**Background**

Dive contractors at reservoirs and harbours hire their equipment from our rental pool. Before a diver goes down, they want to see intakes, moorings and lost objects, and to bring up small ones. We need a portable, tethered underwater inspection robot with a camera, lamps and a gripper. The pool takes 20 a year. Hirers handle equipment roughly, and our technicians repair it on the quay.

**Goals**

- Work at 50 m in fresh water and sea water, and make way against 0.5 m/s of current with the whole tether out.
- Look ahead and 40 degrees up and down, with the gripper in view.
- Take objects up to 70 mm across, and thin ones too, with 50 N at each contact. Close within 3 s, keep hold if the power fails, and carry 2 kg of steel.
- Let the electronics come out in one piece on the quay, with hand tools and the shell left on.

**Constraints**

- Pass a round manhole of 600 mm. At most 1,000 mm long without the tether and its fittings, and at most 22 kg in air.
- The surface unit and tether exist: 300 V DC, isolated, with 815 W allotted at the robot; 50 m of tether, 8 mm thick and neutral in fresh water.
- The tether's attachment must hold 950 N in any direction, and the carrying handle 380 N. The gripper's root must stand a push of 200 N, and lamps and bow a knock of 100 N.
- IP68. Propellers guarded to ISO 13857.
- Manufacturing cost: 8,000 euros at most.
- The maker is a sheet-metal and machining jobbing shop. There is no money for moulds or casting patterns, and one fitter assembles each robot.

**Design reasoning**

**What the water and the hirer ask**

At 50 m the outside pressure is 0.5 MPa. The body's section is about 0.11 m², so 0.5 m/s costs ½ × 1,000 × 0.11 × 0.5² = 14 N. The tether is worse: 50 m of 8 mm cable lying square to the current drags ½ × 1,000 × 1.2 × 0.4 × 0.5² = 60 N. I need about 75 N of steady thrust. Two kilograms of steel weigh 17 N in water and hang well forward, so the load also tips the robot.

**Three tunnels round one tube**

The electronics need a dry room. A flat-sided box 130 mm wide in 3.2 mm plate would see p·b²/2t² = 0.5 × 130² / (2 × 3.2²) = 413 MPa, beyond aluminium's yield. A round tube of 165.1 mm with a wall of 3.2 mm sees 15 MPa at its thinned ends. The short-tube formula (t/D 0.019, L/D 1.9) puts collapse near 5 MPa, ten times the duty.

Three thrusters lie parallel to the tube, 160 mm from its axis, in the corners of a rounded triangle. Their sum gives surge, and their differences give pitch and yaw. A fourth of the same size would add 24 V × 9.5 A = 228 W and break the power allotment. Tilting thrusters lose too: a duct 138 mm across and 76 mm long sweeps 158 mm as it turns, and the tunnel has 141 mm. Each also needs a drive and a seal, which the cost limit discourages. The price is that the robot must pitch to change depth.

**Motors that are allowed to get wet**

A shaft seal at 3,000 rpm is a service item, so the motors run flooded: a potted stator, a rotor on polymer bushes that water lubricates, and holes through propeller and bell for cooling. Each motor gives 0.5 N m at 2,700 rpm for 7.5 A. I estimate 35 N of thrust there and 43 N flat out, so three give 105 N against the 75 N needed. Flat out, the motors take 28.5 A, grab and lamps 2.6 A more; the converter gives 35 A.

The propeller is 122 mm in a throat of 126 mm. Duct and propeller are printed in ASA, since 60 sets a year can't carry a mould. Laser-cut guards close both ends with slots of at most 7.8 mm. ISO 13857 asks 20 mm of distance for slots up to 8 mm, and the blades lie farther back than that. The propeller's nose doesn't: it turns 2 mm behind the inlet guard, where a finger through such a slot would touch it. So that guard's slots are 3.8 mm wide wherever they lie within 20 mm of the nose. Up to 4 mm the standard asks only 2 mm of distance, and the innermost slots have 3 mm. This costs about 4% of the guard's open area.

One propeller is left-handed and two are right-handed, so 0.5 N m stays unbalanced. Against an estimated righting moment of 6.4 N m, that is a list of 4 to 5 degrees at rated thrust.

**A frame that is also the shell's ribs**

Six folded plates of 2.66 mm sheet join the hull's flanges to the skin. They carry thrusters, lamps, bow guards and tether arms. The skin is 1.52 mm sheet: three rolled corners and three flat panels. Everything here is laser-cut and folded, with clinch nuts, so there is no tooling and no welding to pay for.

Six flat horns reach 139 mm ahead of the shell, 50 mm beyond the dome's crown. They unscrew, so that the dome can be changed.

**A camera that looks through the middle of the dome**

The camera tilts 45 degrees each way about the dome's centre, so the view isn't bent. Cradle and camera weigh under 50 g at about 20 mm, or 0.01 N m; the servo is rated at 0.1 N m. The gripper lies about 18 degrees below the line of sight.

**One motor for three fingers**

A two-jaw grab lets round things roll out; three fingers centre them. An elbow or wrist would need another sealed joint, and the robot can aim the arm itself. So the arm is a straight tube of 48.3 mm, clamped under a folded keel.

A gearmotor of 0.8 N m turns an M8 screw. With thread friction of 0.12 it gives about 1,140 N on a 16 mm rod, which carries the palm. Links of 76 mm to a fixed collar close the fingers as the rod draws in. For 50 N at a pad 139 mm from its pivot, each finger needs 7 N m. By the links' geometry that takes 1,010 N nearly shut and 1,100 N wide open. The margin is thin, but water pressure helps: 0.5 MPa on the rod pushes it inward with 100 N.

The stroke is 15.3 mm at 6.25 mm/s, so 2.4 s. The screw's lead angle of about 3 degrees is below its friction angle of about 8, so the grip holds without power. A double-row bearing with a static rating of 3.2 kN takes the thrust both ways. The rubber pads meet before the barbs do, to hold thin things. Flat pads 12 mm wide would touch only at their edges and leave a gap of 12 / √3 = 7 mm along the axis, in which a thin rod stays loose. So each pad is cut from 12 mm rubber and bevelled to a ridge of 120 degrees, and the three ridges meet on the axis. A thin thing that lies across them is pinched between one ridge and the edges of the other two pads.

**Carrying the load by thrust**

The load's moment is 17 N × 0.5 m = 8.5 N m, more than the righting moment. With the top thruster reversed at 43 N and the lower two sharing the same thrust ahead, the couple is 43 × 0.24 = 10.3 N m. A pure couple can't bear the weight, so the robot swims about 25 degrees bow up, with 37 N ahead from each lower thruster and 34 N astern from the top one. With the motors stopped, the load pulls the bow down.

**A tether that lets the electronics out**

An eye on the rear lid would drag the cable across the plugs and block the chassis. Instead a bar crosses the stern, 86 mm behind the lid, on two arms bolted to the frame. Pull one pin and it swings aside like a gate. At 950 N in mid-span the bar's 19 mm waist sees 950 × 277 / 4 / 673 = 98 MPa; 6061-T6 yields at about 276. A pull up or down puts at most 113 MPa in the arms, at their rear screws.

The arms stand 217 mm apart and the lid is 178 mm across. It passes the thruster ducts with 2 mm to spare, so it must be drawn out straight.

**Leads, leaks and corrosion**

Each outside unit has its own lead to a plug on the rear lid, so a thruster is changed without opening the hull. Sockets, converters, computer and controllers are bought; two boards of our own fuse and share the supply. A leak tape lies along the tube's floor and meets a wiping contact as the chassis slides home, so no wire ties tube to chassis. Three zinc anodes protect the aluminium of hull and frame beside its stainless screws. The motors' bases and bells sit in plastic ducts with no bond to them, so their protection has still to be worked out.

**Order of building**

Thrusters, lamps and arm are built and tested as units. The chassis is built on the lid, slid into the tube on two PVC runners, and the dome is clamped on. A vacuum through the vent plug proves the seals before the frame hides them. Then come plates, horns, units, leads and skin.

Two HDPE skids carry four stainless weights, on stations 57 mm apart, for trimming in the pool. Sea water needs about 19 kg × 2.5% = 0.5 kg more.

**Check against the brief**

- 50 m and IP68: to be tested; the hull tube has ample margin by calculation, but dome, connectors, lamps and arm need a pressure test.
- 0.5 m/s: to be tested; 105 N estimated against 75 N.
- View: met, 45 degrees each way against 40, and the gripper lies within that tilt.
- Objects of 70 mm: met; the open barbs stand about 75 mm from the axis. Thin ones: to be tested; the pads' ridges leave no gap along the axis, but the grip on round things has to be tested with them too.
- 50 N: to be tested, since seal and bearing friction eat into a thin margin, 40 N at the rod when wide open. That friction must be summed first; if it is more, the gearmotor needs more torque.
- Closing: met at the motor's rated speed, 2.4 s. Holding without power: met by the screw's lead.
- 2 kg: to be tested, and only under thrust. The top thruster's pull astern, assumed as strong as ahead, must be measured first. Whether the buyer accepts a load that can't be held at rest is open; if not, each such load needs a float of its own, since one fixed to the grab would tip the empty robot bow up.
- Electronics out with the shell on: met as drawn; folding and printing tolerances must leave some of the 2 mm at the ducts.
- Manhole: met; the section fits a circle of about 510 mm, against 600.
- Length: met, about 907 mm with the fingers part open, against 1,000.
- Mass: 19 kg estimated, to be weighed.
- Power: 300 V and 815 W at peak, with no reserve; to be measured. If it is over, the motor drivers' current limit must come down.
- Tether, handle, gripper, lamp and bow loads: to be proof-loaded; the tether's bar and arms hold by calculation.
- ISO 13857: met for the blades at both guards, and for the propeller's nose by the inlet guard's 3.8 mm slots; what these take from thrust and motor cooling has to be tested.
- Cost: not costed; the parts and hours must be priced against 8,000 euros before release. Fixed thrusters, flooded motors, folded sheet and printed ducts serve it.

One more weak spot: the open gripper clears a flat deck by only about 3 mm, so it should be shut before landing. Whether hirers can be relied on for that is a question for the pool; otherwise the 50 mm skids must grow.

design.py (build123d, millimetres) builds the pieces and their assembly, and ends with product, the parts list, where each made piece names the folder of its shop programs. Its other words: bodies: what moves as one, the first standing still; joins: how the copies of a body hold; joints: a tree, each at 0 in the pose drawn; after: joints that move first; holds_by: the pair that keeps a setting, or hand, or load; loose: taken away before the rest moves; stops: copies that meet at the end of a range; loops: pins that close a linkage; couples: gears, screws, belts and cables; cables: drawn only; order: each copy with the way it comes from, and how far; show: about six seconds of the product at work; slack: loose by nature, but captive; bends: pressed aside as the other moves; yearly: how many are made in a year; spec: the ratings, loads, sizes and flows of such a product; drives: what moves each axis; tools: tool points with their payload; balances: it walks, flies, swims or balances. Part 1 of 4:

FILE: design.py
"""Tethered search robot with three ducted thrusters, a dome camera, two lamps and a three-finger grab."""
import functools
import math

from build123d import *


# Sizes are given in the hull's frame: X to port, Y up, Z forward, zero on the centre line at the shell's front edge.

# ---- Shell
SKIN, PLATE, BEND_R = 1.52, 3.42, 4.5
WEB, WEB_BEND_R = 2.66, 3.5  # guard plates
THICK, THICK_BEND_R = 4.76, 6  # keel and lamp brackets
SHELL_LENGTH, TUNNEL_OFFSET, COWL_R = 380, 160, 72
SIDE = TUNNEL_OFFSET / 2 + COWL_R  # centre line to the cowls' flats
COWL_EDGE, SEAM_SCREW, PANEL_EDGE = 90, 100, 108  # from the middle of a side
SEAM_INSET, SEAM_COUNT = 19, 4  # seam screws
SEAM_Z = [-SEAM_INSET - k * (SHELL_LENGTH - 2 * SEAM_INSET) / (SEAM_COUNT - 1) for k in range(SEAM_COUNT)]
PLATE_ANGLE = 30  # from the middle of a side
FOOT_EDGE, FOOT_SCREW, FOOT_OVERHANG = 20, 30, 10
HORN_BACK = [(139, 88), (72, 136)]  # radius, forward
HORN_TIP = [(50, 133), (47, 120)]
HORN_THROAT = (87, 75)
HORN_ROOT, HORN_SCREW = -44, (121, -22)  # the horns unscrew to let the dome out
WINDOW_AT, WINDOW_SIZE, WINDOW_R = (134, -100), (40, 28), 5
FLOAT_INNER, FLOAT_GAP, FLOAT_INSET = 96, 3, 5
HANDLE_D, HANDLE_SPAN, HANDLE_RISE, HANDLE_BEND, HANDLE_TAP = 9.525, 140, 45, 15, 13
HANDLE_Z = [-SHELL_LENGTH / 2 + way * HANDLE_SPAN / 2 for way in (1, -1)]
SADDLE_WIDTH, SADDLE_LENGTH, SADDLE_HEIGHT = 30, 16, 7
CLEAR = {2: 2.4, 2.5: 2.9, 3: 3.4, 4: 4.5, 5: 5.5, 6: 6.6, 10: 10.2}  # clearance holes by screw size
CLINCH_HOLE, STANDOFF_HOLE = {4: 5.4}, 4.2

# ---- Skids, which keep the open grab off the deck and carry the trim weights
SKID, SKID_HEIGHT, SKID_NOSE, SKID_TOE, SKID_END, SKID_R = 12.7, 50, -50, -95, -465, 10
SKID_RAIL, SKID_WINDOW, SKID_WINDOW_R, SKID_ACCESS = 10, (36, 28), 7, 8
SKID_SCREWS, SKID_ROW = SEAM_Z[1:], -SKID_RAIL - SKID_WINDOW[1] / 2
BALLAST_SIZE, BALLAST_PITCH = (80, 36, 7.94), (SEAM_Z[0] - SEAM_Z[1]) / 2
BALLAST_STATIONS = [SEAM_Z[-1] + k * BALLAST_PITCH for k in range(-1, 4)]  # from aft; a pair of weights moved on by one lowers the bow by 1.5 degrees
BALLAST_COUNT, BALLAST_BOLT = 1, 40  # on each face of a skid: level and just afloat in fresh water; for the sea 0.5 kg more goes on the foremost station
AXIS_HEIGHT = SIDE + SKIN + SKID_HEIGHT

# ---- Pressure hull
HULL_FRONT, HULL_REAR = 12, -345  # the flanges' outer faces
HULL_D, HULL_BORE, HULL_SEAT, HULL_SEAT_LENGTH = 165.1, 158.75, 159.5, 25
FLANGE_FLAT, FLANGE_D, FLANGE_BORE, FLANGE_HEAD, FLANGE_SPIGOT = 89, 194, 132, 20, 22
FLANGE_LEAD_IN = 12
RUNNER, RUNNER_ANGLE, RUNNER_GAP = (6, 12.5), 22, 0.5  # carry the chassis disc from flange to flange
RUNNER_TAPE = 0.5  # an elastic bond, which gives as PVC and aluminium grow apart
LEAK_STRIP, LEAK_PADS, LEAK_NOTCH = (8, 1), -2, (14, 2.5)  # the tape ends in two pads in the front flange's bore
LEAK_CONTACT, LEAK_CONTACT_Z, LEAK_TIP = (8, 1.6, 9), -9, (2, 1.4)  # on the chassis, which wipes it onto those pads as it slides home
FLANGE_GROOVES = [-FLANGE_HEAD - 6, -FLANGE_HEAD - 13]  # middles
CORD, GROOVE_WIDTH, GROOVE_DEPTH = 2.5, 3.6, 2  # hull O-rings, squeezed by 20%
FACE_RING = 143
BOLT_R, BOLT_ANGLES, BOLT_TAP, FOOT_TAP = 83, range(30, 360, 60), 12, 12
HULL_LENGTH = HULL_FRONT - HULL_REAR - 2 * FLANGE_HEAD
FOOT_Z = [HULL_FRONT - FLANGE_HEAD / 2, HULL_REAR + FLANGE_HEAD / 2]
DOME_D, DOME_WALL, DOME_RIM_D, DOME_RIM = 142, 5, 156, 6
DOME_Z = HULL_FRONT + DOME_RIM
RING_D, RING_HEIGHT, RING_SEAT = 2 * FLANGE_FLAT, 13, 7
RING_SEAL, RING_STEP, RING_PLAY = (141, 3.5), (151.4, 8.7), 0.4  # a rubber ring clamps a rim of 5.7 to 6.3
LID, LID_PILOT = 9, 3
LID_DOWEL, DOWEL_HOLE, DOWEL_SEAT = (4, 14), 3.98, (4.2, 7)  # lets the lid on one way only
LID_INSIDE, LID_OUTSIDE = HULL_REAR + LID_PILOT, HULL_REAR - LID
PORT_R, PORT_HEAD, PORT_THREAD = 54, 14, 20  # M10 bulkhead fittings in 10.2 holes
SOCKET_HEAD, SOCKET_NOSE, PLUG_HEIGHT, PLUG_REACH, TETHER_PLUG_HEIGHT = 8, (12, 17), 26, 24, 50
CLIP_R, CLIP_Z, CLIP_REACH, CLIP_BAND, CLIP_WIDTH = 126, (-125, -300), 12, 1.2, 9.5  # P-clips of the lamps' leads
TETHER_D, LEAD_D = 8, 5.5

# ---- Tether anchor: a gate across the stern, on two arms that stand out from the level guard plates
# It lies so far astern that a taut tether meets the shell's rim before any plug, lead or tail cone. With one pin pulled it swings aside, and the chassis slides out between the arms.
ANCHOR_D, ANCHOR_FLATS, ANCHOR_END, ANCHOR_Z = 25.4, 21, 12, -440
ANCHOR_WAIST, ANCHOR_COVE, ANCHOR_FLANK = (19, 11), 4, 30
OUTRIGGER, OUTRIGGER_WIDTH, OUTRIGGER_EYE, OUTRIGGER_FRONT = 7.94, 60, 12.5, -260
OUTRIGGER_SLOT, OUTRIGGER_CROTCH, OUTRIGGER_PITCH, OUTRIGGER_ROWS = 14, -364, 41, (-270, -350)  # astride the duct's lug
CLEVIS, CLEVIS_HOLE, CLEVIS_FLAT = 8.4, 8.2, 16
GATE_PIN, GATE_PIN_HEAD, GATE_PIN_HOLE = (8, 26), (14, 3), (2, 22.5)  # ISO 2341 B
R_CLIP_WIRE, R_CLIP = 1.8, [(-14, 0), (26, 0), (26, 9), (17, 9), (7, 2.2), (0, 5.45), (-7, 2.2), (-13, 6)]
STOP_SIZE, STOP_SCREW, STOP_SEAT, STOP_SEAT_D, STOP_SPACER, STOP_TAP = (64, 30), 22, 11.5, 10.2, (10, 8), 10  # keeps the shackle in the waist and ends its swing
SHACKLE_D, SHACKLE_WIDTH, SHACKLE_LEG = 6, 20, 33
GRIP_EYE, GRIP_WIRE, GRIP_STEM, GRIP_SLEEVE, GRIP_RISE = 8, 4, 62, (11, 90), 6

# ---- Zinc anodes, on bare seats: one on the rear lid, one on each anchor arm
# The seats of the lid, foot, keel, anchor, saddle and clamp screws are left bare too, so that they bond hull and frame to the anodes. Wet threads go in with jointing compound.
ANODE, ANODE_SEAT, ANODE_TAP, ANODE_Z = (32, 10), 4, 7.5, -402


def polar(r, angle):
    return r * math.cos(math.radians(angle)), r * math.sin(math.radians(angle))


PORTS = {name: polar(PORT_R, middle + 26 * (k - (len(names) - 1) / 2)) for middle, names in (
    (90, ["tether", "top thruster", "vent", "depth"]), (270, ["starboard thruster", "starboard lamp", "gripper", "port lamp", "port thruster"])) for k, name in enumerate(names)}

# ---- Chassis in the hull; places on the tray are (across, forward)
TRAY_WIDTH, TRAY_TAB, TRAY_TAB_HEIGHT, TRAY_TAPER, TRAY_FRONT = 116, 56, 30, 22, -20
FORK_GAP, FORK_END, FORK_HEIGHT = 66, -322, 26  # the tray's rear end stands astride the converter
TAB_HOLES, FORK_HOLES, LID_TAP = [(-17, 20), (17, 20)], [(way * x, 18) for way in (-1, 1) for x in (40, 51)], 6.5
TRAY_WAYS, TRAY_WAY_D, GROMMET_BORE, GROMMET_LIP = [(0, -306), (-42, -222), (0, -52)], 16, 13, 1.5
STANDOFF = 10
BOARD_SIZE, BOARD_THICKNESS, BOARD_Z = (104, 120), 1.6, -140
BOARD_HOLES = [(-47, -55), (47, -55), (-47, 55), (47, 55), (12, -40), (-34, 8)]
TERMINAL_PITCH, TERMINAL_Y, POLE_PITCH, SUPPLY_PITCH, PIN_PITCH = 11.6, -53, 5.08, 6.35, 2.5
TERMINALS = {"supply": (0, TERMINAL_Y + 2), **{name: (way * (k * TERMINAL_PITCH + 1.2), TERMINAL_Y) for way, names in (
    (-1, ["port thruster", "top thruster", "starboard thruster"]), (1, ["gripper", "starboard lamp", "port lamp"])) for k, name in enumerate(names, 1)}}
HEADERS = {"computer": (-30, 54), "servo": (-12, 54), "attitude": (6, 54), "dome leak": (24, 54), "depth": (-47, 10), "leak": (-47, 28), "throttle": (-47, -8), "encoder": (47, 28)}
DRIVER_SIZE, DRIVER_PITCH, DRIVER_X, DRIVER_Z = (26, 56, 9), 49, (-30, 0, 30), -264
CONVERTER_SIZE, CONVERTER_PITCH, CONVERTER_BLOCK = (58, 61, 12.7), (48.3, 50.8), (30, 8, 21.7)  # half brick, with its baseplate on the wet lid
LOGIC_AT = (43, -163)
INPUT_SIZE, INPUT_PITCH, INPUT_Z = (88, 46), (78, 36), -272  # the tether's fuses, surge clamp and bulk capacitor
INPUT_HEADERS, INPUT_POST_HEIGHT, INPUT_HEADER_HEIGHT = {"tether": (-20, -15.5), "converter": (12, -15.5), "logic": (-22, 16.5)}, 10, 18
INPUT_POLE_PITCH = {"tether": 11.88, "converter": 7.92, "logic": 7.92}  # JST VH: B2P4 and B2P3, so that the tether plugs in only ahead of the fuse
FUSE_X, FUSE_Y, FUSE_PEG = -18.7, 5.5, 2.7  # the input board's two holders for 5 x 20 fuses
BOND_AT, BOND_LUG = (0, 38), (8, 0.8, 14)  # the stud of the tether's bonding core, inside the lid
MODEM_SIZE, MODEM_PITCH, MODEM_Z, MODEM_JACK = (56, 44), (48, 28), -224, (-11, 22)
COMPUTER_SIZE, COMPUTER_PITCH, COMPUTER_Z, COMPUTER_JACK = (56, 85), (49, 58), -112, (8, -42.5)
JACK, JACK_HEIGHT, PATCH_PLUG, PATCH_BOOT = (16, 20, 15), 8, (11.7, 8, 15), (14, 10, 21)  # RJ45
ATTITUDE_AT, PROBE_SIZE, PROBE_DROP = (44, -70), (8, 3, 12), 62
DISC_D, DISC_WAY, MOUNT_WAY, DISC_WAY_AT = 131.4, 22, 15, (0, -22)
MOUNT_D, MOUNT_BASE, MOUNT_BOLT_R, MOUNT_BOLTS = 98, 4, 42, 8
MOUNT_Z = TRAY_FRONT + PLATE
CRADLE_HALF, CRADLE_ARM, CRADLE_BACK, CRADLE_PLATE, CRADLE_HEIGHT = 25.5, 6.5, 20, 3, 34
CAMERA_SIZE, CAMERA_PITCH, CAMERA_BACK = 32, 28, 13
SERVO_X, SERVO_WALL, SERVO_HOLES, SERVO_BODY, SERVO_SHAFT = 26, 6, (-8.5, 19.5), (23, 12, 24), 4
SPLINE, SPLINE_TEETH, SERVO_HORN_HUB, SERVO_HORN_ARM = (4.8, 4.3), 21, 7, (13, 4, 1.5)  # a micro servo's spline and single-arm horn
PILOT_HOLE = 1.7  # for 2.2 tapping screws
TILT = 45

# ---- Thrusters, measured along each from the duct's rear edge
DUCT_Z, DUCT_LENGTH, DUCT_D, DUCT_THROAT, DUCT_LIP = -355, 76, 138, 126, 1.5
STRUT_WIDTH, STRUT_HEIGHT, HUB_D, HUB_HEIGHT = 5, 16, 48, 10
GUARD_SHEET, GUARD_RIM, GUARD_BAR, GUARD_SCREW_R = 1.9, 4, 2, 73
GUARD_SPOKES, GUARD_SPOKE = 6, 4
INLET_SLOTS, OUTLET_SLOTS = [7.8, 7.8, 7] + 5 * [3.8], 4 * [7.8]  # widths from the rim inward; the narrow ones lie within 20 of the propeller's nose
LUG_WIDTH, LUG_HOLES, LUG_ANGLES = 12, (15, 55), (-PLATE_ANGLE, 180 + PLATE_ANGLE)
LUG_REACH = TUNNEL_OFFSET * math.sin(math.radians(PLATE_ANGLE)) - WEB / 2
LUG_R = TUNNEL_OFFSET * math.cos(math.radians(PLATE_ANGLE))
BASE_D, BASE_FLANGE, BASE_SHOULDER, BASE_TUBE_D, BASE_LENGTH = 43, 8, 11, 17, 34
BASE_BOLT_R, BASE_BOLT_ANGLES, LEAD_AT, LEAD_HOLE = 16, (90, 210, 330), (0, -14), 6.5
PLUG_WAY, PLUG_WAY_Y = (18, 27), -5.5  # passes the moulded plug of the motor's lead
SHAFT_D, ROTOR_BUSH, BUSH_FLANGE, SHAFT_WASHER, END_PLAY = 6, (8, 10), (12, 1), 1.6, 0.1
STATOR_D, STATOR_LENGTH, MAGNET_BORE, MAGNET_LENGTH = 35, 22, 36, 29
BELL_Z, BELL_HEIGHT, BELL_SPIGOT, BELL_BOSS, BELL_BOLT_R = HUB_HEIGHT + 39, 7, 3, 3.9, 12
FLOOD_HOLE = 6
SHAFT_HEAD, SHAFT_END = (9, 2), 3
CLIP_SEAT = HUB_HEIGHT - BUSH_FLANGE[1] - SHAFT_WASHER - END_PLAY
SHAFT_LENGTH = BELL_Z + BELL_HEIGHT - CLIP_SEAT + SHAFT_END
PROP_D, PROP_PITCH, PROP_BLADES, PROP_SKIRT, PROP_NOSE, PROP_SEAT, PROP_BLADE_Z = 122, 60, 3, 20, 18, 6, -9
BLADE = [(20, 24, 5), (34, 20, 3.8), (48, 17, 2.8), (62, 14, 2)]  # radius, chord, thickness
CONE_LENGTH, CONE_SEAT = 22, 3

# ---- Lamps
LAMP_R, LAMP_OFFSET, LAMP_Z = 155, 42, 19  # along the lower guard plates, off them, forward
LAMP_D, LAMP_LENGTH, LAMP_THREAD, LAMP_NECK, LAMP_FLOOR, LAMP_ROOM = 40, 68, 38, 56, 50, 26
LAMP_SCREW, LED_SCREW, LAMP_TAP = 14, 9, 8
GLASS_D, GLASS = 30, 5
SMALL_CORD, SMALL_GROOVE_WIDTH, SMALL_GROOVE_DEPTH = 2, 2.7, 1.6  # O-rings of lamps and arm, squeezed by 20%
BEZEL_D, BEZEL_LENGTH, BEZEL_LIP = 42, 14, 3
BRACKET_WIDTH, BRACKET_FOOT, BRACKET_HOLES = 24, 62, (-28, -54)

# ---- Arm
ARM_DROP, ARM_FRONT, ARM_REAR = 124, 172, -100
ARM_D, ARM_BORE, ARM_SEAT, ARM_SPIGOT, ARM_SCREW, ARM_GROOVES = 48.3, 42.7, 43, 28, 6, (14, 20)  # 1.5 inch pipe
ARM_MOUTH, ARM_MOUTH_LENGTH = 44.2, 9  # lets the O-rings pass the screw holes unsqueezed
ARM_SCREW_ANGLES, ARM_TAP = (30, 150, 270), 7
KEEL_FLAT, KEEL_DEPTH = 74, 28
KEEL_TOP = FLANGE_FLAT + WEB + THICK
CLAMP_Z, CLAMP_WIDTH, CLAMP_LENGTH, CLAMP_SCREW, CLAMP_GAP, CLAMP_SEAT = (-16, -80), 72, 16, 30, 0.5, 8
CLAMP_HEIGHT, ARM_RISE = 27, ARM_DROP - KEEL_TOP
NOSE_REAR, NOSE_SHOULDER, NOSE_FRONT, NOSE_D, BARREL_D = 94, 192, 252, 29, 42
NUT_BORE, ROD_WAY, ROD_WAY_END, BUFFER = 24, 17, 212, (23, 2)
ROD_D, ROD_SEALS, ROD_BUSH, WIPER, WIPER_PRESS = 16, (220, 227), (18, 15), (22, 4), 0.1
BARREL_BOLT_R, BARREL_TAP = 17.5, 9.5
COLLAR_SCREW_Z, DOG_POINT, DIMPLE = 201, (3.5, 2.75), (3.6, 2.5)  # ISO 4028 M5
THRUST_BEARING, THRUST_PITCH_D, LOCK_THREAD = (10, 26, 12), 19, 0.75  # 3000, two rows in angular contact
DRIVE_LENGTH, DRIVE_WALL, DRIVE_ROOM, BEARING_PROUD = 22, 4, 23, 2
MOTOR_D, MOTOR_LENGTH, MOTOR_BOLT_R, MOTOR_PILOT, MOTOR_SHAFT = 28, 97, 8.5, 10, (6, 17)
MOTOR_Z, THRUST_Z = NOSE_REAR - DRIVE_LENGTH, NOSE_REAR - BEARING_PROUD
SCREW_HUB, SCREW_JOURNAL, SCREW_LENGTH, SCREW_D, SCREW_PITCH, SET_SCREW_Z = (13, 12), 17.5, 56, 8, 1.25, -6
NUT_Z, NUT_LENGTH, NUT_SOCKET, ROD_THREAD, ROD_STUD, GUIDE_Z, GUIDE_SEAT, GUIDE_TAP = 113, 33, 18, 14, 16, 7, 11.5, 5
ROD_HOLLOW, ROD_TAP, ROD_FLATS, ROD_FLAT_Z = (8.5, 24), 14, (14, 9.525), 16
STROKE = 14  # the rod's travel to the buffer
SLOT_LENGTH, SLOT_WIDTH = STROKE + 4, 5.7  # longer than the travel, so that the guide pin takes torque only
NUT_BORE_END = NUT_Z + NUT_LENGTH + BUFFER[1] + STROKE
TAIL_HEAD, TAIL_ROOM = 6, (24, 14)

# ---- Grab; points are (radius, forward)
LINK_ROOT, PIVOT, HEEL = (29, 204), (38, 276), (58, 274)
FINGER_CORE, FINGER_PLAY, EYE_R, HEEL_R, LINK_WIDTH, PIN_D, PIN_GROOVE = 12, 0.15, 7, 6, 10, 6, 5
FINGER_BACK = [(65, 283), (73, 342), (60, 403), (44, 427), (22, 438)]
FINGER_TIP = [(18, 437), (16, 432), (14, 396), (13, 374)]
FINGER_BARB = [(14, 368), (19, 370), (27, 383)]
FINGER_HOLLOW = [(36, 387), (47, 378), (53, 338), (45, 298)]
FINGER_BOLTS = [(58, 305), (59, 370), (39, 398), (20, 385), (23, 400), (23, 427)]
PAD_CORNER, PAD_R, PAD_FACE, PAD_RIDGE = (29, 393), 4, [(6, 393), (8.5, 432)], (7.12, 393)  # two bevels cut the face back to the ridge
SHUT_ANGLE = 3.5  # the fingers turn so much further in, until their pads' ridges meet on the axis
FINGER_ANGLES = (90, 210, 330)
COLLAR_D, COLLAR_LUG, LUG_FILLET, PIN_BUSH = 43, 6.5, 3.3, (8, 10)
BUSH_PRESS, BUSH_PLAY = 0.06, 0.04  # a polymer bush closes by its oversize as it is pressed in, and its bore is then E10
BUSH_FREE = BUSH_PRESS + BUSH_PLAY
COLLAR_LENGTH = LINK_ROOT[1] + COLLAR_LUG - NOSE_SHOULDER
PALM_D, PALM_REAR, PALM_BODY, PALM_FRONT, PALM_HUB, PALM_SOCKET, PALM_SEAT = 56, 256, 266, 297, 34, 26, 288
PALM_SET_ANGLE, PALM_SET_Z = 30, 277
ROD_LENGTH = PALM_REAR + PALM_SOCKET - NUT_Z - NUT_LENGTH
LINK_LENGTH = math.dist(LINK_ROOT, HEEL)
SHUT_HEEL = Vector(*PIVOT) + (Vector(*HEEL) - Vector(*PIVOT)).rotate(Axis.Z, SHUT_ANGLE)
SHUT = LINK_ROOT[1] + math.sqrt(LINK_LENGTH ** 2 - (SHUT_HEEL.X - LINK_ROOT[0]) ** 2) - SHUT_HEEL.Y  # the rod's travel back to there
PIN_GRIP, PIN_HEAD, PIN_END = FINGER_CORE + 2 * (PLATE + FINGER_PLAY) + 0.2, (9, 1.5), 2.5

BOTTOM = (Align.CENTER, Align.CENTER, Align.MIN)
TOP = (Align.CENTER, Align.CENTER, Align.MAX)
CUT = Mode.SUBTRACT
SIN, COS = math.sin(math.radians(PLATE_ANGLE)), math.cos(math.radians(PLATE_ANGLE))


def facing(origin, way):
    """A place whose Z points along way."""
    return Location(Plane(origin=origin, z_dir=way))


def radial(r, angle, z):
    """A place on a cylinder, with Z pointing outward."""
    return facing((*polar(r, angle), z), (*polar(1, angle), 0))


def grid(pitch, at=(0, 0)):
    return [(at[0] + i * pitch[0] / 2, at[1] + j * pitch[1] / 2) for i in (-1, 1) for j in (-1, 1)]


def lathe_section(points):
    """Half the section of a turned piece, from (radius, z) corners; a third number rounds that corner."""
    with BuildSketch() as sketch:
        with BuildLine():
            Polyline(*[p[:2] for p in points], close=True)
        make_face()
        for r, z, radius in (p for p in points if len(p) > 2):
            fillet(sketch.vertices().sort_by_distance((r, z, 0))[0], radius)
    return Plane.XZ * sketch.sketch


def bent_section(line, thickness, radius):
    """The section of a bent sheet about its middle line."""
    points = [Vector(*p) for p in line]
    ways = [(b - a).normalized() for a, b in zip(points, points[1:])]
    sides = {1: [], -1: []}
    for point, before, after in zip(points, [ways[0], *ways], [*ways, ways[-1]]):
        middle, turn = (before + after).normalized(), before.cross(after).Z
        for side, corners in sides.items():
            corner = point + Vector(-middle.Y, middle.X) * (side * thickness / 2 / middle.dot(after))
            corners.append((corner, abs(turn) > 1e-6 and radius + thickness * (turn * side < 0)))
    corners = sides[-1] + sides[1][::-1]
    with BuildSketch() as sketch:
        Polygon(*[c for c, _ in corners], align=None)
        for corner, r in corners:
            if r:
                fillet(sketch.vertices().sort_by_distance(corner)[0], r)
    return sketch.sketch


def groove(r, z, depth, width):
    """The four corners of a groove about z, in the order of rising z; depth is positive outward."""
    return [(r, z - width / 2), (r + depth, z - width / 2), (r + depth, z + width / 2), (r, z + width / 2)]


# ================================================================ Shell
# A guard plate's web lies in XY, with X the radius; this is its place in the frame of the side to which it belongs.
PLATE_IN_BAY = [Location(Plane(origin=(0, 0, 0), x_dir=(way * SIN, COS, 0), z_dir=(COS, -way * SIN, 0))) for way in (1, -1)]
FOOT_Y, LIP_Y = FLANGE_FLAT + WEB / 2, SIDE - SKIN - WEB / 2
BEND_SETBACK = (WEB_BEND_R + WEB / 2) * math.tan(math.radians(45 - PLATE_ANGLE / 2))
WEB_INNER, WEB_OUTER = FOOT_Y / COS + BEND_SETBACK, LIP_Y / COS - BEND_SETBACK
FOOT_FRONT, FOOT_REAR = FOOT_Z[0] + FOOT_OVERHANG, FOOT_Z[1] - FOOT_OVERHANG
HORN_HOLES = [HORN_SCREW] + [(LAMP_R, LAMP_Z + z) for z in BRACKET_HOLES]
ANCHOR_HOLES = [(LUG_R + way * OUTRIGGER_PITCH / 2, z) for z in OUTRIGGER_ROWS for way in (-1, 1)]


def web_outline():
    with BuildSketch() as sketch:
        Polygon((WEB_INNER + 5, FOOT_FRONT), (WEB_INNER, FOOT_FRONT), (WEB_INNER, -SHELL_LENGTH), (WEB_OUTER, -SHELL_LENGTH), (WEB_OUTER, 0), align=None)
        with Locations(WINDOW_AT):
            RectangleRounded(*WINDOW_SIZE, WINDOW_R, mode=CUT)
        with Locations(*[(LUG_R, DUCT_Z + z) for z in LUG_HOLES]):
            Circle(CLEAR[4] / 2, mode=CUT)
        with Locations(*HORN_HOLES, *[(CLIP_R, z) for z in CLIP_Z]):
            Circle(CLINCH_HOLE[4] / 2, mode=CUT)
        with Locations(*ANCHOR_HOLES):
            Circle(CLEAR[5] / 2, mode=CUT)
    return sketch.sketch


def make_horn():
    with BuildPart() as piece:
        with BuildSketch():
            with BuildLine():
                Polyline((WEB_INNER, FOOT_FRONT), (WEB_INNER, HORN_ROOT), (WEB_OUTER, HORN_ROOT), (WEB_OUTER, 0))
                ThreePointArc((WEB_OUTER, 0), *HORN_BACK)
                ThreePointArc(HORN_BACK[-1], *HORN_TIP)
                ThreePointArc(HORN_TIP[-1], HORN_THROAT, (WEB_INNER, FOOT_FRONT))
            make_face()
            with Locations(*HORN_HOLES):
                Circle(CLEAR[4] / 2, mode=CUT)
        extrude(amount=PLATE)
    return piece.part


@functools.cache
def make_guard_plate():
    bay = PLATE_IN_BAY[0].inverse()
    foot = bent_section([(FOOT_EDGE, FOOT_Y), (FOOT_Y / COS * SIN, FOOT_Y), ((WEB_INNER + 5) * SIN, (WEB_INNER + 5) * COS)], WEB, WEB_BEND_R)
    lip = bent_section([((WEB_OUTER - 5) * SIN, (WEB_OUTER - 5) * COS), (LIP_Y / COS * SIN, LIP_Y), (PANEL_EDGE, LIP_Y)], WEB, WEB_BEND_R)
    with BuildPart() as piece:
        extrude(web_outline(), WEB / 2, both=True)
        extrude(bay * Pos(0, 0, FOOT_REAR) * foot, FOOT_FRONT - FOOT_REAR, dir=(0, 1, 0))
        extrude(bay * Pos(0, 0, -SHELL_LENGTH) * lip, SHELL_LENGTH, dir=(0, 1, 0))
        with Locations(*[bay * facing((FOOT_SCREW, FOOT_Y, z), (0, 1, 0)) for z in FOOT_Z]):
            Cylinder(CLEAR[5] / 2, 2 * WEB, mode=CUT)
        with Locations(*[bay * facing((SEAM_SCREW, LIP_Y, z), (0, 1, 0)) for z in SEAM_Z]):
            Cylinder(CLINCH_HOLE[4] / 2, 2 * WEB, mode=CUT)
    return piece.part


def make_mirrored_guard_plate():
    with BuildPart() as piece:
        add(mirror(make_guard_plate(), Plane.XY, mode=Mode.PRIVATE))
    return piece.part


def make_cowl():
    """A corner of the shell, about the hull's centre line with its crest toward +Y."""
    sides = [Rot(0, 0, way * 60) * Pos(0, SIDE - SKIN / 2) for way in (1, -1)]
    ends = [(side * Pos(way * COWL_EDGE, 0)).position for side, way in zip(sides, (1, -1))]
    with BuildPart() as piece:
        extrude(bent_section([ends[0], (0, 2 * SIDE - SKIN), ends[1]], SKIN, COWL_R - SKIN), SHELL_LENGTH, dir=(0, 0, -1))
        with Locations(*[side * facing((way * SEAM_SCREW, 0, z), (0, 1, 0)) for side, way in zip(sides, (1, -1)) for z in SEAM_Z]):
            Cylinder(CLEAR[5] / 2, 2 * SKIN, mode=CUT)
    return piece.part


def make_top_cowl():
    with BuildPart() as piece:
        add(make_cowl())
        with Locations(*[facing((0, TUNNEL_OFFSET + COWL_R, z), (0, 1, 0)) for z in HANDLE_Z]):
            Cylinder(CLEAR[5] / 2, 4 * SKIN, mode=CUT)
    return piece.part


def make_side_panel():
    with BuildPart() as piece:
        with BuildSketch():
            with Locations((0, -SHELL_LENGTH / 2)):
                RectangleRounded(2 * PANEL_EDGE, SHELL_LENGTH, 2)
            with Locations(*[(way * SEAM_SCREW, z) for way in (1, -1) for z in SEAM_Z]):
                Circle(CLEAR[4] / 2, mode=CUT)
        extrude(amount=SKIN)
    return piece.part


FLOAT_SECTION = [(way * (y * SIN - WEB / 2 - FLOAT_GAP) / COS, y - SIDE) for way, y in ((1, FLOAT_INNER), (1, SIDE), (-1, SIDE), (-1, FLOAT_INNER))]
FLOAT_LENGTH = SHELL_LENGTH - 2 * FLOAT_INSET


def make_float():
    with BuildPart() as piece:
        with BuildSketch():
            Polygon(*FLOAT_SECTION, align=None)
        extrude(amount=FLOAT_LENGTH)
    return piece.part


def make_handle():
    half = HANDLE_SPAN / 2
    with BuildPart() as piece:
        with BuildLine(Plane.XZ) as path:
            FilletPolyline((-half, 0), (-half, HANDLE_RISE), (half, HANDLE_RISE), (half, 0), radius=HANDLE_BEND)
        with BuildSketch():
            with Locations((-half, 0)):
                Circle(HANDLE_D / 2)
        sweep(path=path.line)
        with Locations((-half, 0), (half, 0)):
            Cylinder(2.5, HANDLE_TAP, align=BOTTOM, mode=CUT)
    return piece.part


def saddle_outline():
    with BuildSketch() as sketch:
        with Locations((0, SKIN - COWL_R)):
            Circle(COWL_R - SKIN)
        Rectangle(SADDLE_WIDTH, 2 * SADDLE_HEIGHT, mode=Mode.INTERSECT)
    return sketch.sketch


def make_handle_saddle():
    with BuildPart() as piece:
        extrude(saddle_outline(), SADDLE_LENGTH / 2, both=True)
        Cylinder(CLEAR[5] / 2, 4 * SADDLE_HEIGHT, rotation=(90, 0, 0), mode=CUT)
    return piece.part


SKID_HOLES = [(BALLAST_STATIONS[0] + (k - 0.5) * BALLAST_PITCH, SKID_ROW) for k in range(len(BALLAST_STATIONS) + 1)]
BALLAST_HOLES = [(way * BALLAST_PITCH / 2, 0) for way in (1, -1)]


def make_skid():
    """X is forward; its top edge, Y = 0, lies on the belly."""
    with BuildPart() as piece:
        with BuildSketch() as outline:
            Polygon((SKID_NOSE, 0), (SKID_END, 0), (SKID_END, -SKID_HEIGHT), (SKID_TOE, -SKID_HEIGHT), (SKID_NOSE, -SKID_RAIL / 2), align=None)
            fillet(outline.vertices().group_by(Axis.Y)[0], SKID_R)
            with Locations(*[(z, SKID_ROW) for z in SKID_SCREWS]):
                RectangleRounded(*SKID_WINDOW, SKID_WINDOW_R, mode=CUT)
            with Locations(*SKID_HOLES):
                Circle(CLEAR[5] / 2, mode=CUT)
        extrude(amount=SKID / 2, both=True)
        with Locations(*[facing((z, SKID_ROW, 0), (0, 1, 0)) for z in SKID_SCREWS]):
            Cylinder(CLEAR[4] / 2, SKID_HEIGHT, align=BOTTOM, mode=CUT)
            Cylinder(SKID_ACCESS / 2, SKID_HEIGHT, align=TOP, mode=CUT)
    return piece.part


def make_trim_weight():
    with BuildPart() as piece:
        with BuildSketch():
            RectangleRounded(*BALLAST_SIZE[:2], 6)
            with Locations(*BALLAST_HOLES):
                Circle(CLEAR[5] / 2, mode=CUT)
        extrude(amount=BALLAST_SIZE[2])
    return piece.part


OUTRIGGER_RUN = -SHELL_LENGTH - ANCHOR_Z
OUTRIGGER_TAPER = math.atan2(OUTRIGGER_WIDTH / 2, OUTRIGGER_RUN) - math.asin(OUTRIGGER_EYE / math.hypot(OUTRIGGER_WIDTH / 2, OUTRIGGER_RUN))
CLEVIS_ROOT = OUTRIGGER_EYE / math.cos(OUTRIGGER_TAPER) + ANCHOR_D / 2 * math.tan(OUTRIGGER_TAPER) + 0.2  # from the pin: it meets the arm's flank as the gate shuts
ANCHOR_HALF, STOP_FACE = LUG_R + ANCHOR_END, STOP_SEAT + STOP_SPACER[1]
SHACKLE_SWING = 180 - math.degrees(math.atan2(STOP_SIZE[1] / 2, STOP_FACE) + math.asin((SHACKLE_WIDTH / 2 + SHACKLE_D) / math.hypot(STOP_SIZE[1] / 2, STOP_FACE)))


def make_anchor_arm():
    """In its guard plate's frame: X is the radius, Y forward."""
    half, (x, y) = OUTRIGGER_WIDTH / 2, polar(OUTRIGGER_EYE, -math.degrees(OUTRIGGER_TAPER))
    side = [(x, ANCHOR_Z + y), (half, -SHELL_LENGTH), (half, OUTRIGGER_FRONT)]
    with BuildPart() as piece:
        with BuildSketch() as outline:
            with BuildLine():
                edge = Polyline(*[(LUG_R + x, y) for x, y in side], *[(LUG_R - x, y) for x, y in side[::-1]])
                ThreePointArc(edge @ 1, (LUG_R, ANCHOR_Z - OUTRIGGER_EYE), edge @ 0)
            make_face()
            with Locations((LUG_R, OUTRIGGER_FRONT)):
                SlotOverall(2 * (OUTRIGGER_FRONT - OUTRIGGER_CROTCH), OUTRIGGER_SLOT, rotation=90, mode=CUT)
            fillet(outline.vertices().group_by(Axis.Y)[-1], 3)
        extrude(amount=OUTRIGGER, dir=(0, 0, 1))
        for places, d in ((ANCHOR_HOLES, 5), ([(LUG_R, ANODE_Z)], 4), ([(LUG_R, ANCHOR_Z)], CLEVIS_HOLE)):
            with Locations(*places):
                Hole(d / 2)
    return piece.part


STOP_SEATS = [facing((-STOP_SEAT, 0, way * STOP_SCREW), (-1, 0, 0)) for way in (1, -1)]


def make_tether_bar():
    """Its waist keeps the shackle in the middle; each end is a clevis round an anchor arm."""
    r, waist = ANCHOR_D / 2, ANCHOR_WAIST[0] / 2
    root = ANCHOR_WAIST[1] / 2 + ANCHOR_COVE * math.tan(math.radians(ANCHOR_FLANK / 2))
    rim = root + (r - waist) / math.tan(math.radians(ANCHOR_FLANK))
    with BuildPart() as piece:
        revolve(lathe_section([(0, -ANCHOR_HALF), (r, -ANCHOR_HALF), (r, -rim), (waist, -root, ANCHOR_COVE), (waist, root, ANCHOR_COVE), (r, rim), (r, ANCHOR_HALF), (0, ANCHOR_HALF)]), Axis.Z)
        with Locations(*[(0, side * (ANCHOR_FLATS + r) / 2, way * ANCHOR_HALF) for side in (1, -1) for way in (1, -1)]):
            Box(ANCHOR_D, r, 2 * (ANCHOR_END + CLEVIS_FLAT), mode=CUT)
        with Locations(*[(0, 0, way * ANCHOR_HALF) for way in (1, -1)]):
            Box(2 * ANCHOR_D, CLEVIS, 2 * (ANCHOR_END + CLEVIS_ROOT), mode=CUT)
        with Locations(*[facing((0, 0, way * LUG_R), (0, 1, 0)) for way in (1, -1)]):
            Cylinder(CLEVIS_HOLE / 2, ANCHOR_D, mode=CUT)
        with Locations(*STOP_SEATS):
            Cylinder(STOP_SEAT_D / 2, r, align=BOTTOM, mode=CUT)
            Cylinder(2.5, STOP_TAP, align=TOP, mode=CUT)
    return piece.part


def make_shackle_stop():
    with BuildPart() as piece:
        with BuildSketch():
            RectangleRounded(*STOP_SIZE, 6)
            with GridLocations(2 * STOP_SCREW, 0, 2, 1):
                Circle(CLEAR[5] / 2, mode=CUT)
        extrude(amount=THICK)
    return piece.part


# ================================================================ Pressure hull
def make_hull_tube():
    seat, end = HULL_SEAT / 2, HULL_LENGTH
    with BuildPart() as piece:
        revolve(lathe_section([(seat + 0.9, 0), (HULL_D / 2, 0), (HULL_D / 2, end), (seat + 0.9, end), (seat, end - 2.5), (seat, end - HULL_SEAT_LENGTH),
                               (HULL_BORE / 2, end - HULL_SEAT_LENGTH - 1), (HULL_BORE / 2, HULL_SEAT_LENGTH + 1), (seat, HULL_SEAT_LENGTH), (seat, 2.5)]), Axis.Z)
    return piece.part


FOOT_HOLES = [Rot(0, 0, a) * facing((way * FOOT_SCREW, FLANGE_FLAT, -FLANGE_HEAD / 2), (0, 1, 0)) for a in (60, 180, 300) for way in (1, -1)]
BOLTS = [polar(BOLT_R, a) for a in BOLT_ANGLES]
DOWEL_AT = (BOLT_R, 0)
FLOOR_ENDS = (HULL_REAR + FLANGE_HEAD + FLANGE_SPIGOT, HULL_FRONT - FLANGE_HEAD - FLANGE_SPIGOT)


@functools.cache
def make_hull_flange():
    spigot, end, bore = HULL_SEAT / 2 - 0.04, -FLANGE_HEAD - FLANGE_SPIGOT, FLANGE_BORE / 2  # H8/f7 in the tube
    grooves = [p for z in FLANGE_GROOVES[::-1] for p in groove(spigot, z, 0.04 - GROOVE_DEPTH, GROOVE_WIDTH)]
    with BuildPart() as piece:
        revolve(lathe_section([(bore + FLANGE_LEAD_IN, end), (spigot - 0.7, end), (spigot, end + 2), *grooves, (spigot, -FLANGE_HEAD), (FLANGE_D / 2, -FLANGE_HEAD),
                               (FLANGE_D / 2, 0), (bore + 0.5, 0), (bore, -0.5), (bore, end + FLANGE_LEAD_IN)]), Axis.Z)
        with BuildSketch():
            RegularPolygon(FLANGE_FLAT, 6, major_radius=False)
        extrude(amount=end, mode=Mode.INTERSECT)
        with BuildSketch():
            Circle(FACE_RING / 2 + GROOVE_WIDTH)
            Circle(FACE_RING / 2, mode=CUT)
        extrude(amount=-GROOVE_DEPTH, mode=CUT)
        with Locations(*BOLTS):
            Hole(2, BOLT_TAP)
        with Locations((-DOWEL_AT[0], DOWEL_AT[1])):
            Hole(DOWEL_SEAT[0] / 2, DOWEL_SEAT[1])
        with Locations(*FOOT_HOLES):
            Cylinder(2.5, FOOT_TAP, align=TOP, mode=CUT)
    return piece.part


RUNNER_R = math.sqrt(HULL_BORE ** 2 - RUNNER[0] ** 2) / 2 - RUNNER_TAPE - RUNNER[1] / 2
RUNNER_HALF = (FLOOR_ENDS[1] - FLOOR_ENDS[0]) / 2 + FLANGE_BORE / 2 + FLANGE_LEAD_IN - RUNNER_R - RUNNER_GAP
RUNNERS = [Rot(0, 0, way * RUNNER_ANGLE) * Pos(0, -RUNNER_R, sum(FLOOR_ENDS) / 2) for way in (1, -1)]


def make_runner():
    """Its mitred ends reach over the flanges' cones, so that its top is level with their bores."""
    width, height = RUNNER
    with BuildPart() as piece:
        with BuildSketch(Plane.YZ):
            Polygon(*[(y, way * (RUNNER_HALF + y)) for y, way in ((-height / 2, -1), (height / 2, -1), (height / 2, 1), (-height / 2, 1))], align=None)
        extrude(amount=width / 2, both=True)
    return piece.part


def make_runner_tape():
    """As it lies under its runner."""
    width, height = RUNNER
    with BuildPart() as piece:
        with Locations((0, -(height + RUNNER_TAPE) / 2, 0)):
            Box(width, RUNNER_TAPE, 2 * (RUNNER_HALF - RUNNER_TAPE) - height)
    return piece.part


def make_dome():
    with BuildPart() as piece:
        Sphere(DOME_D / 2, arc_size1=0, align=BOTTOM)
        Cylinder(DOME_RIM_D / 2, DOME_RIM, align=TOP)
        Sphere(DOME_D / 2 - DOME_WALL, arc_size1=0, align=BOTTOM, mode=CUT)
        Cylinder(DOME_D / 2 - DOME_WALL, DOME_RIM, align=TOP, mode=CUT)
    return piece.part


def make_dome_ring():
    rim, bore, recess, step = DOME_RIM_D / 2 + 0.2, DOME_D / 2 + 0.6, DOME_RIM + RING_PLAY, RING_STEP[0] / 2
    with BuildPart() as piece:
        revolve(lathe_section([(rim + 0.5, 0), (RING_D / 2, 0), (RING_D / 2, RING_HEIGHT, 5), (bore + 1, RING_HEIGHT), (bore, RING_HEIGHT - 1),
                               (bore, RING_STEP[1]), (step, RING_STEP[1]), (step, recess), (rim, recess), (rim, 0.5)]), Axis.Z)
        with Locations(*[(*p, RING_HEIGHT) for p in BOLTS]):
            CounterBoreHole(CLEAR[4] / 2, 3.75, RING_HEIGHT - RING_SEAT)
    return piece.part


CONVERTER_SCREWS = grid(CONVERTER_PITCH)


def make_rear_lid():
    pilot = FLANGE_BORE / 2 - 0.1
    with BuildPart() as piece:
        revolve(lathe_section([(0, -LID), (RING_D / 2 - 0.5, -LID), (RING_D / 2, 0.5 - LID), (RING_D / 2, 0), (pilot, 0), (pilot, LID_PILOT - 0.5),
                               (pilot - 0.5, LID_PILOT), (0, LID_PILOT)]), Axis.Z)
        with Locations(*BOLTS):
            Hole(CLEAR[4] / 2)
        with Locations(*PORTS.values()):
            Hole(CLEAR[10] / 2)
        with Locations(DOWEL_AT):
            Hole(DOWEL_HOLE / 2)
        with Locations(*[(*p, LID_PILOT) for p in FORK_HOLES + CONVERTER_SCREWS]):
            Hole(1.5, LID_TAP)
        with Locations((*BOND_AT, LID_PILOT)):
            Hole(2, LID_TAP)
        with Locations((0, 0, -LID)):
            Cylinder(2, ANODE_TAP, align=BOTTOM, mode=CUT)
    return piece.part


# ================================================================ Chassis and camera
BOARD_POSTS, MODEM_POSTS, COMPUTER_POSTS = [(x, BOARD_Z + y) for x, y in BOARD_HOLES], grid(MODEM_PITCH, (0, MODEM_Z)), grid(COMPUTER_PITCH, (0, COMPUTER_Z))
INPUT_POSTS = grid(INPUT_PITCH, (0, INPUT_Z))
DRIVER_SCREWS = [(x, DRIVER_Z + way * DRIVER_PITCH / 2) for x in DRIVER_X for way in (1, -1)]
LOGIC_SCREWS = [(LOGIC_AT[0], LOGIC_AT[1] + way * DRIVER_PITCH / 2) for way in (1, -1)]
DECK_REAR, DECK_FRONT = LID_INSIDE + PLATE + BEND_R, TRAY_FRONT - PLATE - BEND_R


def deck_outline():
    half = [(FORK_GAP / 2, FORK_END), (FORK_GAP / 2, DECK_REAR), (TRAY_WIDTH / 2, DECK_REAR),
            (TRAY_WIDTH / 2, DECK_FRONT - 9 - TRAY_TAPER), (TRAY_TAB / 2, DECK_FRONT - 9), (TRAY_TAB / 2, DECK_FRONT)]
    with BuildSketch() as sketch:
        Polygon(*half, *[(-x, y) for x, y in half[::-1]], align=None)
        fillet(sketch.vertices().filter_by_position(Axis.Y, FORK_END - 1, FORK_END + 1), 4)
        with Locations(*TRAY_WAYS):
            Circle(TRAY_WAY_D / 2, mode=CUT)
    return sketch.sketch


def make_tray():
    """The deck's upper face is Y = 0; one tab stands up at the front, and two at the rear."""
    deck = Plane(origin=(0, 0, 0), x_dir=(1, 0, 0), z_dir=(0, -1, 0))
    side = Plane(origin=(0, 0, 0), x_dir=(0, 0, 1), z_dir=(-1, 0, 0))
    rear, front = LID_INSIDE + PLATE / 2, TRAY_FRONT - PLATE / 2
    with BuildPart() as piece:
        extrude(deck * deck_outline(), PLATE, dir=(0, -1, 0))
        extrude(side * bent_section([(DECK_FRONT - 5, -PLATE / 2), (front, -PLATE / 2), (front, TRAY_TAB_HEIGHT)], PLATE, BEND_R), TRAY_TAB / 2, both=True)
        for way in (1, -1):
            fork = side.offset(way * (TRAY_WIDTH + FORK_GAP) / 4) * bent_section([(rear, FORK_HEIGHT), (rear, -PLATE / 2), (DECK_REAR + 5, -PLATE / 2)], PLATE, BEND_R)
            extrude(fork, (TRAY_WIDTH - FORK_GAP) / 4, both=True)
        with Locations(*TAB_HOLES, *FORK_HOLES):
            Hole(CLEAR[3] / 2)
        for places, d in ((TRAY_WAYS, TRAY_WAY_D), (BOARD_POSTS + INPUT_POSTS + MODEM_POSTS + COMPUTER_POSTS, STANDOFF_HOLE), (DRIVER_SCREWS + LOGIC_SCREWS, 3)):
            with Locations(*[deck.location * Pos(*p) for p in places]):
                Cylinder(d / 2, PLATE, align=BOTTOM, mode=CUT)
    return piece.part


MOUNT_SCREWS = [polar(MOUNT_BOLT_R, 360 * (k + 0.5) / MOUNT_BOLTS) for k in range(MOUNT_BOLTS)]


def make_chassis_disc():
    with BuildPart() as piece:
        with BuildSketch():
            Circle(DISC_D / 2)
            with Locations((0, -DISC_D / 2)):  # clears the leak tape
                RectangleRounded(LEAK_NOTCH[0], 2 * LEAK_NOTCH[1], 1.5, mode=CUT)
            with Locations(DISC_WAY_AT):
                Circle(DISC_WAY / 2, mode=CUT)
            with Locations(*MOUNT_SCREWS, *TAB_HOLES):
                Circle(1.5, mode=CUT)
        extrude(amount=PLATE)
    return piece.part


def make_camera_mount():
    height, (length, width, _) = DOME_Z - MOUNT_Z, SERVO_BODY
    middle = -sum(SERVO_HOLES) / 2
    with BuildPart() as piece:
        with BuildSketch():
            Circle(MOUNT_D / 2)
            Rectangle(PROBE_SIZE[0] + 2, PROBE_DROP, align=(Align.CENTER, Align.MAX))
            with Locations(DISC_WAY_AT):
                Circle(MOUNT_WAY / 2, mode=CUT)
            with Locations(*MOUNT_SCREWS, *TAB_HOLES):
                Circle(CLEAR[3] / 2, mode=CUT)
        extrude(amount=MOUNT_BASE)
        with Locations((0, -PROBE_DROP)):  # holds the leak probe down at the dome's seal, and the leak contact on its tape
            Box(PROBE_SIZE[0] + 2, MOUNT_BASE, HULL_FRONT - MOUNT_Z, align=(Align.CENTER, Align.MIN, Align.MIN))
        with BuildSketch(Plane.YZ.offset(SERVO_X)):
            with Locations((middle, 0)):
                Rectangle(length + 14, height + width / 2, align=(Align.CENTER, Align.MIN))
            with Locations((middle, height)):
                Rectangle(length + 0.4, width + 0.4, mode=CUT)
            with Locations(*[(-y, height) for y in SERVO_HOLES]):
                Circle(PILOT_HOLE / 2, mode=CUT)
        extrude(amount=SERVO_WALL)
        with BuildSketch(Plane.YZ.offset(-SERVO_X)):
            Polygon((-12, 0), (12, 0), (6, height), (-6, height), align=None)
            with Locations((0, height)):
                Circle(6)
                Circle(2.1, mode=CUT)
        extrude(amount=-6)
    return piece.part


def flatted_shaft(d):
    with BuildSketch() as sketch:
        Circle(d / 2)
        with Locations((d - 0.5, 0)):
            Rectangle(d, d, mode=CUT)
    return sketch.sketch


def servo_horn_outline(play=0):
    length, width, _ = SERVO_HORN_ARM
    with BuildSketch() as sketch:
        Circle(SERVO_HORN_HUB / 2 + play)
        with Locations((0, -length / 2)):
            SlotCenterToCenter(length, width + 2 * play, rotation=90)
    return sketch.sketch


def make_camera_cradle():
    """About the tilt axis, which is X."""
    inner = CRADLE_HALF - CRADLE_ARM
    with BuildPart() as piece:
        with BuildSketch(Plane.YZ):
            Polygon((-10, -CRADLE_BACK), (10, -CRADLE_BACK), (6, 0), (-6, 0), align=None)
            Circle(6)
        extrude(amount=CRADLE_HALF, both=True)
        Box(2 * inner, CRADLE_HEIGHT, 3 * CRADLE_BACK, mode=CUT)
        with BuildSketch(Plane.XY.offset(-CRADLE_BACK)):
            RectangleRounded(2 * CRADLE_HALF, CRADLE_HEIGHT, 3)
            Rectangle(14, 16, mode=CUT)
        extrude(amount=CRADLE_PLATE)
        with Locations(*[(*p, -CAMERA_BACK) for p in grid((CAMERA_PITCH, CAMERA_PITCH))]):
            Cylinder(2.9, CRADLE_BACK - CAMERA_BACK, align=TOP)
            Hole(PILOT_HOLE / 2)
        extrude(Plane.YZ.offset(SERVO_X - SERVO_SHAFT - 1) * servo_horn_outline(0.1), CRADLE_ARM, dir=(1, 0, 0), mode=CUT)
        with Locations(facing((0, 0, 0), (1, 0, 0))):
            Cylinder(CLEAR[2] / 2, CRADLE_HALF, align=BOTTOM, mode=CUT)
            Cylinder(2.15, CRADLE_HALF, align=TOP, mode=CUT)
    return piece.part


def make_main_board():
    with BuildPart() as piece:
        with BuildSketch():
            Rectangle(*BOARD_SIZE)
            with Locations(*BOARD_HOLES):
                Circle(1.6, mode=CUT)
        extrude(amount=BOARD_THICKNESS)
    return piece.part


def make_input_board():
    with BuildPart() as piece:
        with BuildSketch():
            Rectangle(*INPUT_SIZE)
            with Locations(*grid(INPUT_PITCH)):
                Circle(1.6, mode=CUT)
            with Locations((FUSE_X, -FUSE_Y), (FUSE_X, FUSE_Y)):
                Circle(FUSE_PEG / 2, mode=CUT)
        extrude(amount=BOARD_THICKNESS)
    return piece.part


# ================================================================ Thruster
BASE_BOLTS = [polar(BASE_BOLT_R, a) for a in BASE_BOLT_ANGLES]
BELL_BOLTS = [polar(BELL_BOLT_R, 360 * k / PROP_BLADES) for k in range(PROP_BLADES)]
FLOOD_HOLES = [polar(BELL_BOLT_R, 360 * (k + 0.5) / PROP_BLADES) for k in range(PROP_BLADES)]
LUG_PLACES = [radial(LUG_REACH, a, z) for a in LUG_ANGLES for z in LUG_HOLES]
GUARD_SCREWS = [polar(GUARD_SCREW_R, a) for a in LUG_ANGLES]


def grille(slots):
    """Rings of slots between spokes. Slots under 8 wide keep a finger within 20 of the face, and slots under 4 within 2 (ISO 13857); the blades are 25 and 43 behind the two guards, and the propeller's nose is 2 behind the inlet guard."""
    with BuildSketch() as sketch:
        Circle(DUCT_D / 2)
        for k, slot in enumerate(slots):
            r = DUCT_D / 2 - GUARD_RIM - sum(slots[:k]) - slot / 2 - k * GUARD_BAR
            span = 360 / GUARD_SPOKES - 2 * math.degrees(math.asin((slot + GUARD_SPOKE) / 2 / r))
            with PolarLocations(0, GUARD_SPOKES):
                SlotArc(Edge.make_circle(r, start_angle=-span / 2, end_angle=span / 2), slot, mode=CUT)
    return sketch.sketch

def plug_way():
    with BuildSketch() as sketch:
        with Locations((0, PLUG_WAY_Y)):
            RectangleRounded(*PLUG_WAY, 2)
    return sketch.sketch


def duct_lugs():
    with BuildSketch() as sketch:
        with Locations(*[Rot(0, 0, a) * Pos(DUCT_D / 2 - 2, 0) for a in LUG_ANGLES]):
            Rectangle(LUG_REACH - DUCT_D / 2 + 2, LUG_WIDTH, align=(Align.MIN, Align.CENTER))
    return sketch.sketch


def make_inlet_guard():
    with BuildPart() as piece:
        with BuildSketch():
            add([grille(INLET_SLOTS), duct_lugs()])
            with Locations(*GUARD_SCREWS):
                Circle(CLEAR[3] / 2, mode=CUT)
        extrude(amount=GUARD_SHEET)
    return piece.part


def make_outlet_guard():
    """Lies on the duct's rear edge and struts, under the tail cone."""
    with BuildPart() as piece:
        with BuildSketch():
            add(grille(OUTLET_SLOTS))
            add(plug_way(), mode=CUT)
            with Locations(*BASE_BOLTS):
                Circle(CLEAR[3] / 2, mode=CUT)
        extrude(amount=GUARD_SHEET)
    return piece.part


def make_thruster_duct():
    outer, throat = DUCT_D / 2, DUCT_THROAT / 2
    with BuildPart() as piece:
        with BuildSketch(Plane.XZ):
            with BuildLine():
                Polyline((throat, 30), (throat + 2, 0), (outer, 0), (outer, DUCT_LENGTH - DUCT_LIP))
                ThreePointArc((outer, DUCT_LENGTH - DUCT_LIP), (outer - DUCT_LIP, DUCT_LENGTH), (outer - 2 * DUCT_LIP, DUCT_LENGTH - DUCT_LIP))
                mouth = Line((throat, 30), (throat, DUCT_LENGTH - 22))
                TangentArc(mouth @ 1, (outer - 2 * DUCT_LIP, DUCT_LENGTH - DUCT_LIP), tangent=(0, 1))
            make_face()
        revolve(axis=Axis.Z)
        extrude(duct_lugs(), DUCT_LENGTH)
        with BuildSketch():
            with PolarLocations(0, 3, 30):
                Rectangle(outer - 2, STRUT_WIDTH, align=(Align.MIN, Align.CENTER))
            Circle(HUB_D / 2)
        extrude(amount=STRUT_HEIGHT)
        with Locations((0, 0, HUB_HEIGHT)):
            Cylinder(BASE_D / 2 + 0.15, STRUT_HEIGHT, align=BOTTOM, mode=CUT)
        extrude(plug_way(), HUB_HEIGHT, mode=CUT)
        with Locations(*BASE_BOLTS):
            Hole(CLEAR[3] / 2)
        with Locations(*LUG_PLACES):
            Cylinder(2.5, 10, align=TOP, mode=CUT)  # M4 heat-set inserts
        with Locations(*[(*p, DUCT_LENGTH) for p in GUARD_SCREWS]):
            Hole(2, 8)  # M3 heat-set inserts
    return piece.part


def lead_slot():
    """Open to the rim, so that the motor's lead is laid in from the side."""
    with BuildSketch() as sketch:
        with Locations((0, LEAD_AT[1] - HUB_D / 4)):
            SlotCenterToCenter(HUB_D / 2, LEAD_HOLE, rotation=90)
    return sketch.sketch


def make_stator_base():
    seat, tube = ROTOR_BUSH[0] / 2, BASE_TUBE_D / 2 - 0.02
    with BuildPart() as piece:
        revolve(lathe_section([(seat, 0), (BASE_D / 2 - 0.5, 0), (BASE_D / 2, 0.5), (BASE_D / 2, BASE_FLANGE), (10, BASE_FLANGE), (10, BASE_SHOULDER), (tube, BASE_SHOULDER),
                               (tube, BASE_LENGTH - 0.5), (tube - 0.5, BASE_LENGTH), (seat, BASE_LENGTH)]), Axis.Z)
        with Locations(*BASE_BOLTS):
            Hole(1.5)
        extrude(lead_slot(), BASE_FLANGE, mode=CUT)
    return piece.part


def make_rotor_bell():
    spigot, bore, boss = MAGNET_BORE / 2 - 0.03, SHAFT_D / 2, BUSH_FLANGE[0] / 2
    with BuildPart() as piece:
        revolve(lathe_section([(bore, -BELL_BOSS), (boss, -BELL_BOSS), (boss, -BELL_SPIGOT), (spigot - 0.4, -BELL_SPIGOT), (spigot, 0.4 - BELL_SPIGOT), (spigot, 0), (BASE_D / 2, 0),
                               (BASE_D / 2, BELL_HEIGHT - 0.5), (BASE_D / 2 - 0.5, BELL_HEIGHT), (bore, BELL_HEIGHT)]), Axis.Z)
        with Locations(*BELL_BOLTS):
            Hole(1.5)
        with Locations(*FLOOD_HOLES):
            Hole(FLOOD_HOLE / 2)
    return piece.part


def make_rotor_shaft():
    """From the underside of its head: bonded in the bell, running in the bushes."""
    r, clip = SHAFT_D / 2 - 0.01, SHAFT_END - SHAFT_LENGTH
    with BuildPart() as piece:
        revolve(lathe_section([(0, -SHAFT_LENGTH), (r - 0.4, -SHAFT_LENGTH), (r, 0.4 - SHAFT_LENGTH), *groove(r, clip - 0.375, 2 - r, 0.75), (r, 0),
                               (SHAFT_HEAD[0] / 2, 0), (SHAFT_HEAD[0] / 2, SHAFT_HEAD[1]), (0, SHAFT_HEAD[1])]), Axis.Z)
    return piece.part


@functools.cache
def make_propeller():
    """From the face that sits on the rotor bell; its skirt covers the magnet ring."""
    hub = HUB_D / 2 + 0.5
    with BuildPart() as blade:
        for r, chord, thickness in BLADE:
            with BuildSketch(Plane.YZ.offset(r)):
                with Locations((0, PROP_BLADE_Z)):
                    Ellipse(chord / 2, thickness / 2, rotation=math.degrees(math.atan(PROP_PITCH / (2 * math.pi * r))))
        loft()
        Cylinder(PROP_D / 2, 4 * PROP_SKIRT, mode=Mode.INTERSECT)
    with BuildPart() as piece:
        with BuildSketch(Plane.XZ):
            with BuildLine():
                Polyline((0, PROP_NOSE), (0, -PROP_SKIRT), (hub, -PROP_SKIRT), (hub, 0))
                EllipticalCenterArc((0, 0), hub, PROP_NOSE, start_angle=0, arc_size=90)
            make_face()
        revolve(axis=Axis.Z)
        with PolarLocations(0, PROP_BLADES):
            add(blade.part)
        Cylinder(BASE_D / 2 + 0.2, PROP_SKIRT, align=TOP, mode=CUT)
        Cylinder(SHAFT_HEAD[0] / 2 + 0.5, SHAFT_HEAD[1] + 1, align=BOTTOM, mode=CUT)
        with Locations(*[(*p, PROP_NOSE) for p in BELL_BOLTS]):
            CounterBoreHole(CLEAR[3] / 2, 3.25, PROP_NOSE - PROP_SEAT)
        with Locations(*FLOOD_HOLES):  # water runs on through the bell, cools the winding and rinses the bushes
            Hole(FLOOD_HOLE / 2)
    return piece.part


def make_left_hand_propeller():
    with BuildPart() as piece:
        add(mirror(make_propeller(), Plane.XZ, mode=Mode.PRIVATE))
    return piece.part


def make_tail_cone():
    with BuildPart() as piece:
        with BuildSketch(Plane.XZ):
            with BuildLine():
                Polyline((0, -CONE_LENGTH), (0, 0), (HUB_D / 2, 0))
                EllipticalCenterArc((0, 0), HUB_D / 2, CONE_LENGTH, start_angle=-90, arc_size=90)
            make_face()
        revolve(axis=Axis.Z)
        with Locations(*[facing((*p, -CONE_LENGTH), (0, 0, -1)) for p in BASE_BOLTS]):
            CounterBoreHole(CLEAR[3] / 2, 3.25, CONE_LENGTH - CONE_SEAT)
        extrude(lead_slot(), -CONE_LENGTH, mode=CUT)
    return piece.part


# ================================================================ Lamp
LAMP_SCREWS, LED_SCREWS = [(0, way * LAMP_SCREW) for way in (1, -1)], [(way * LED_SCREW, 0) for way in (1, -1)]
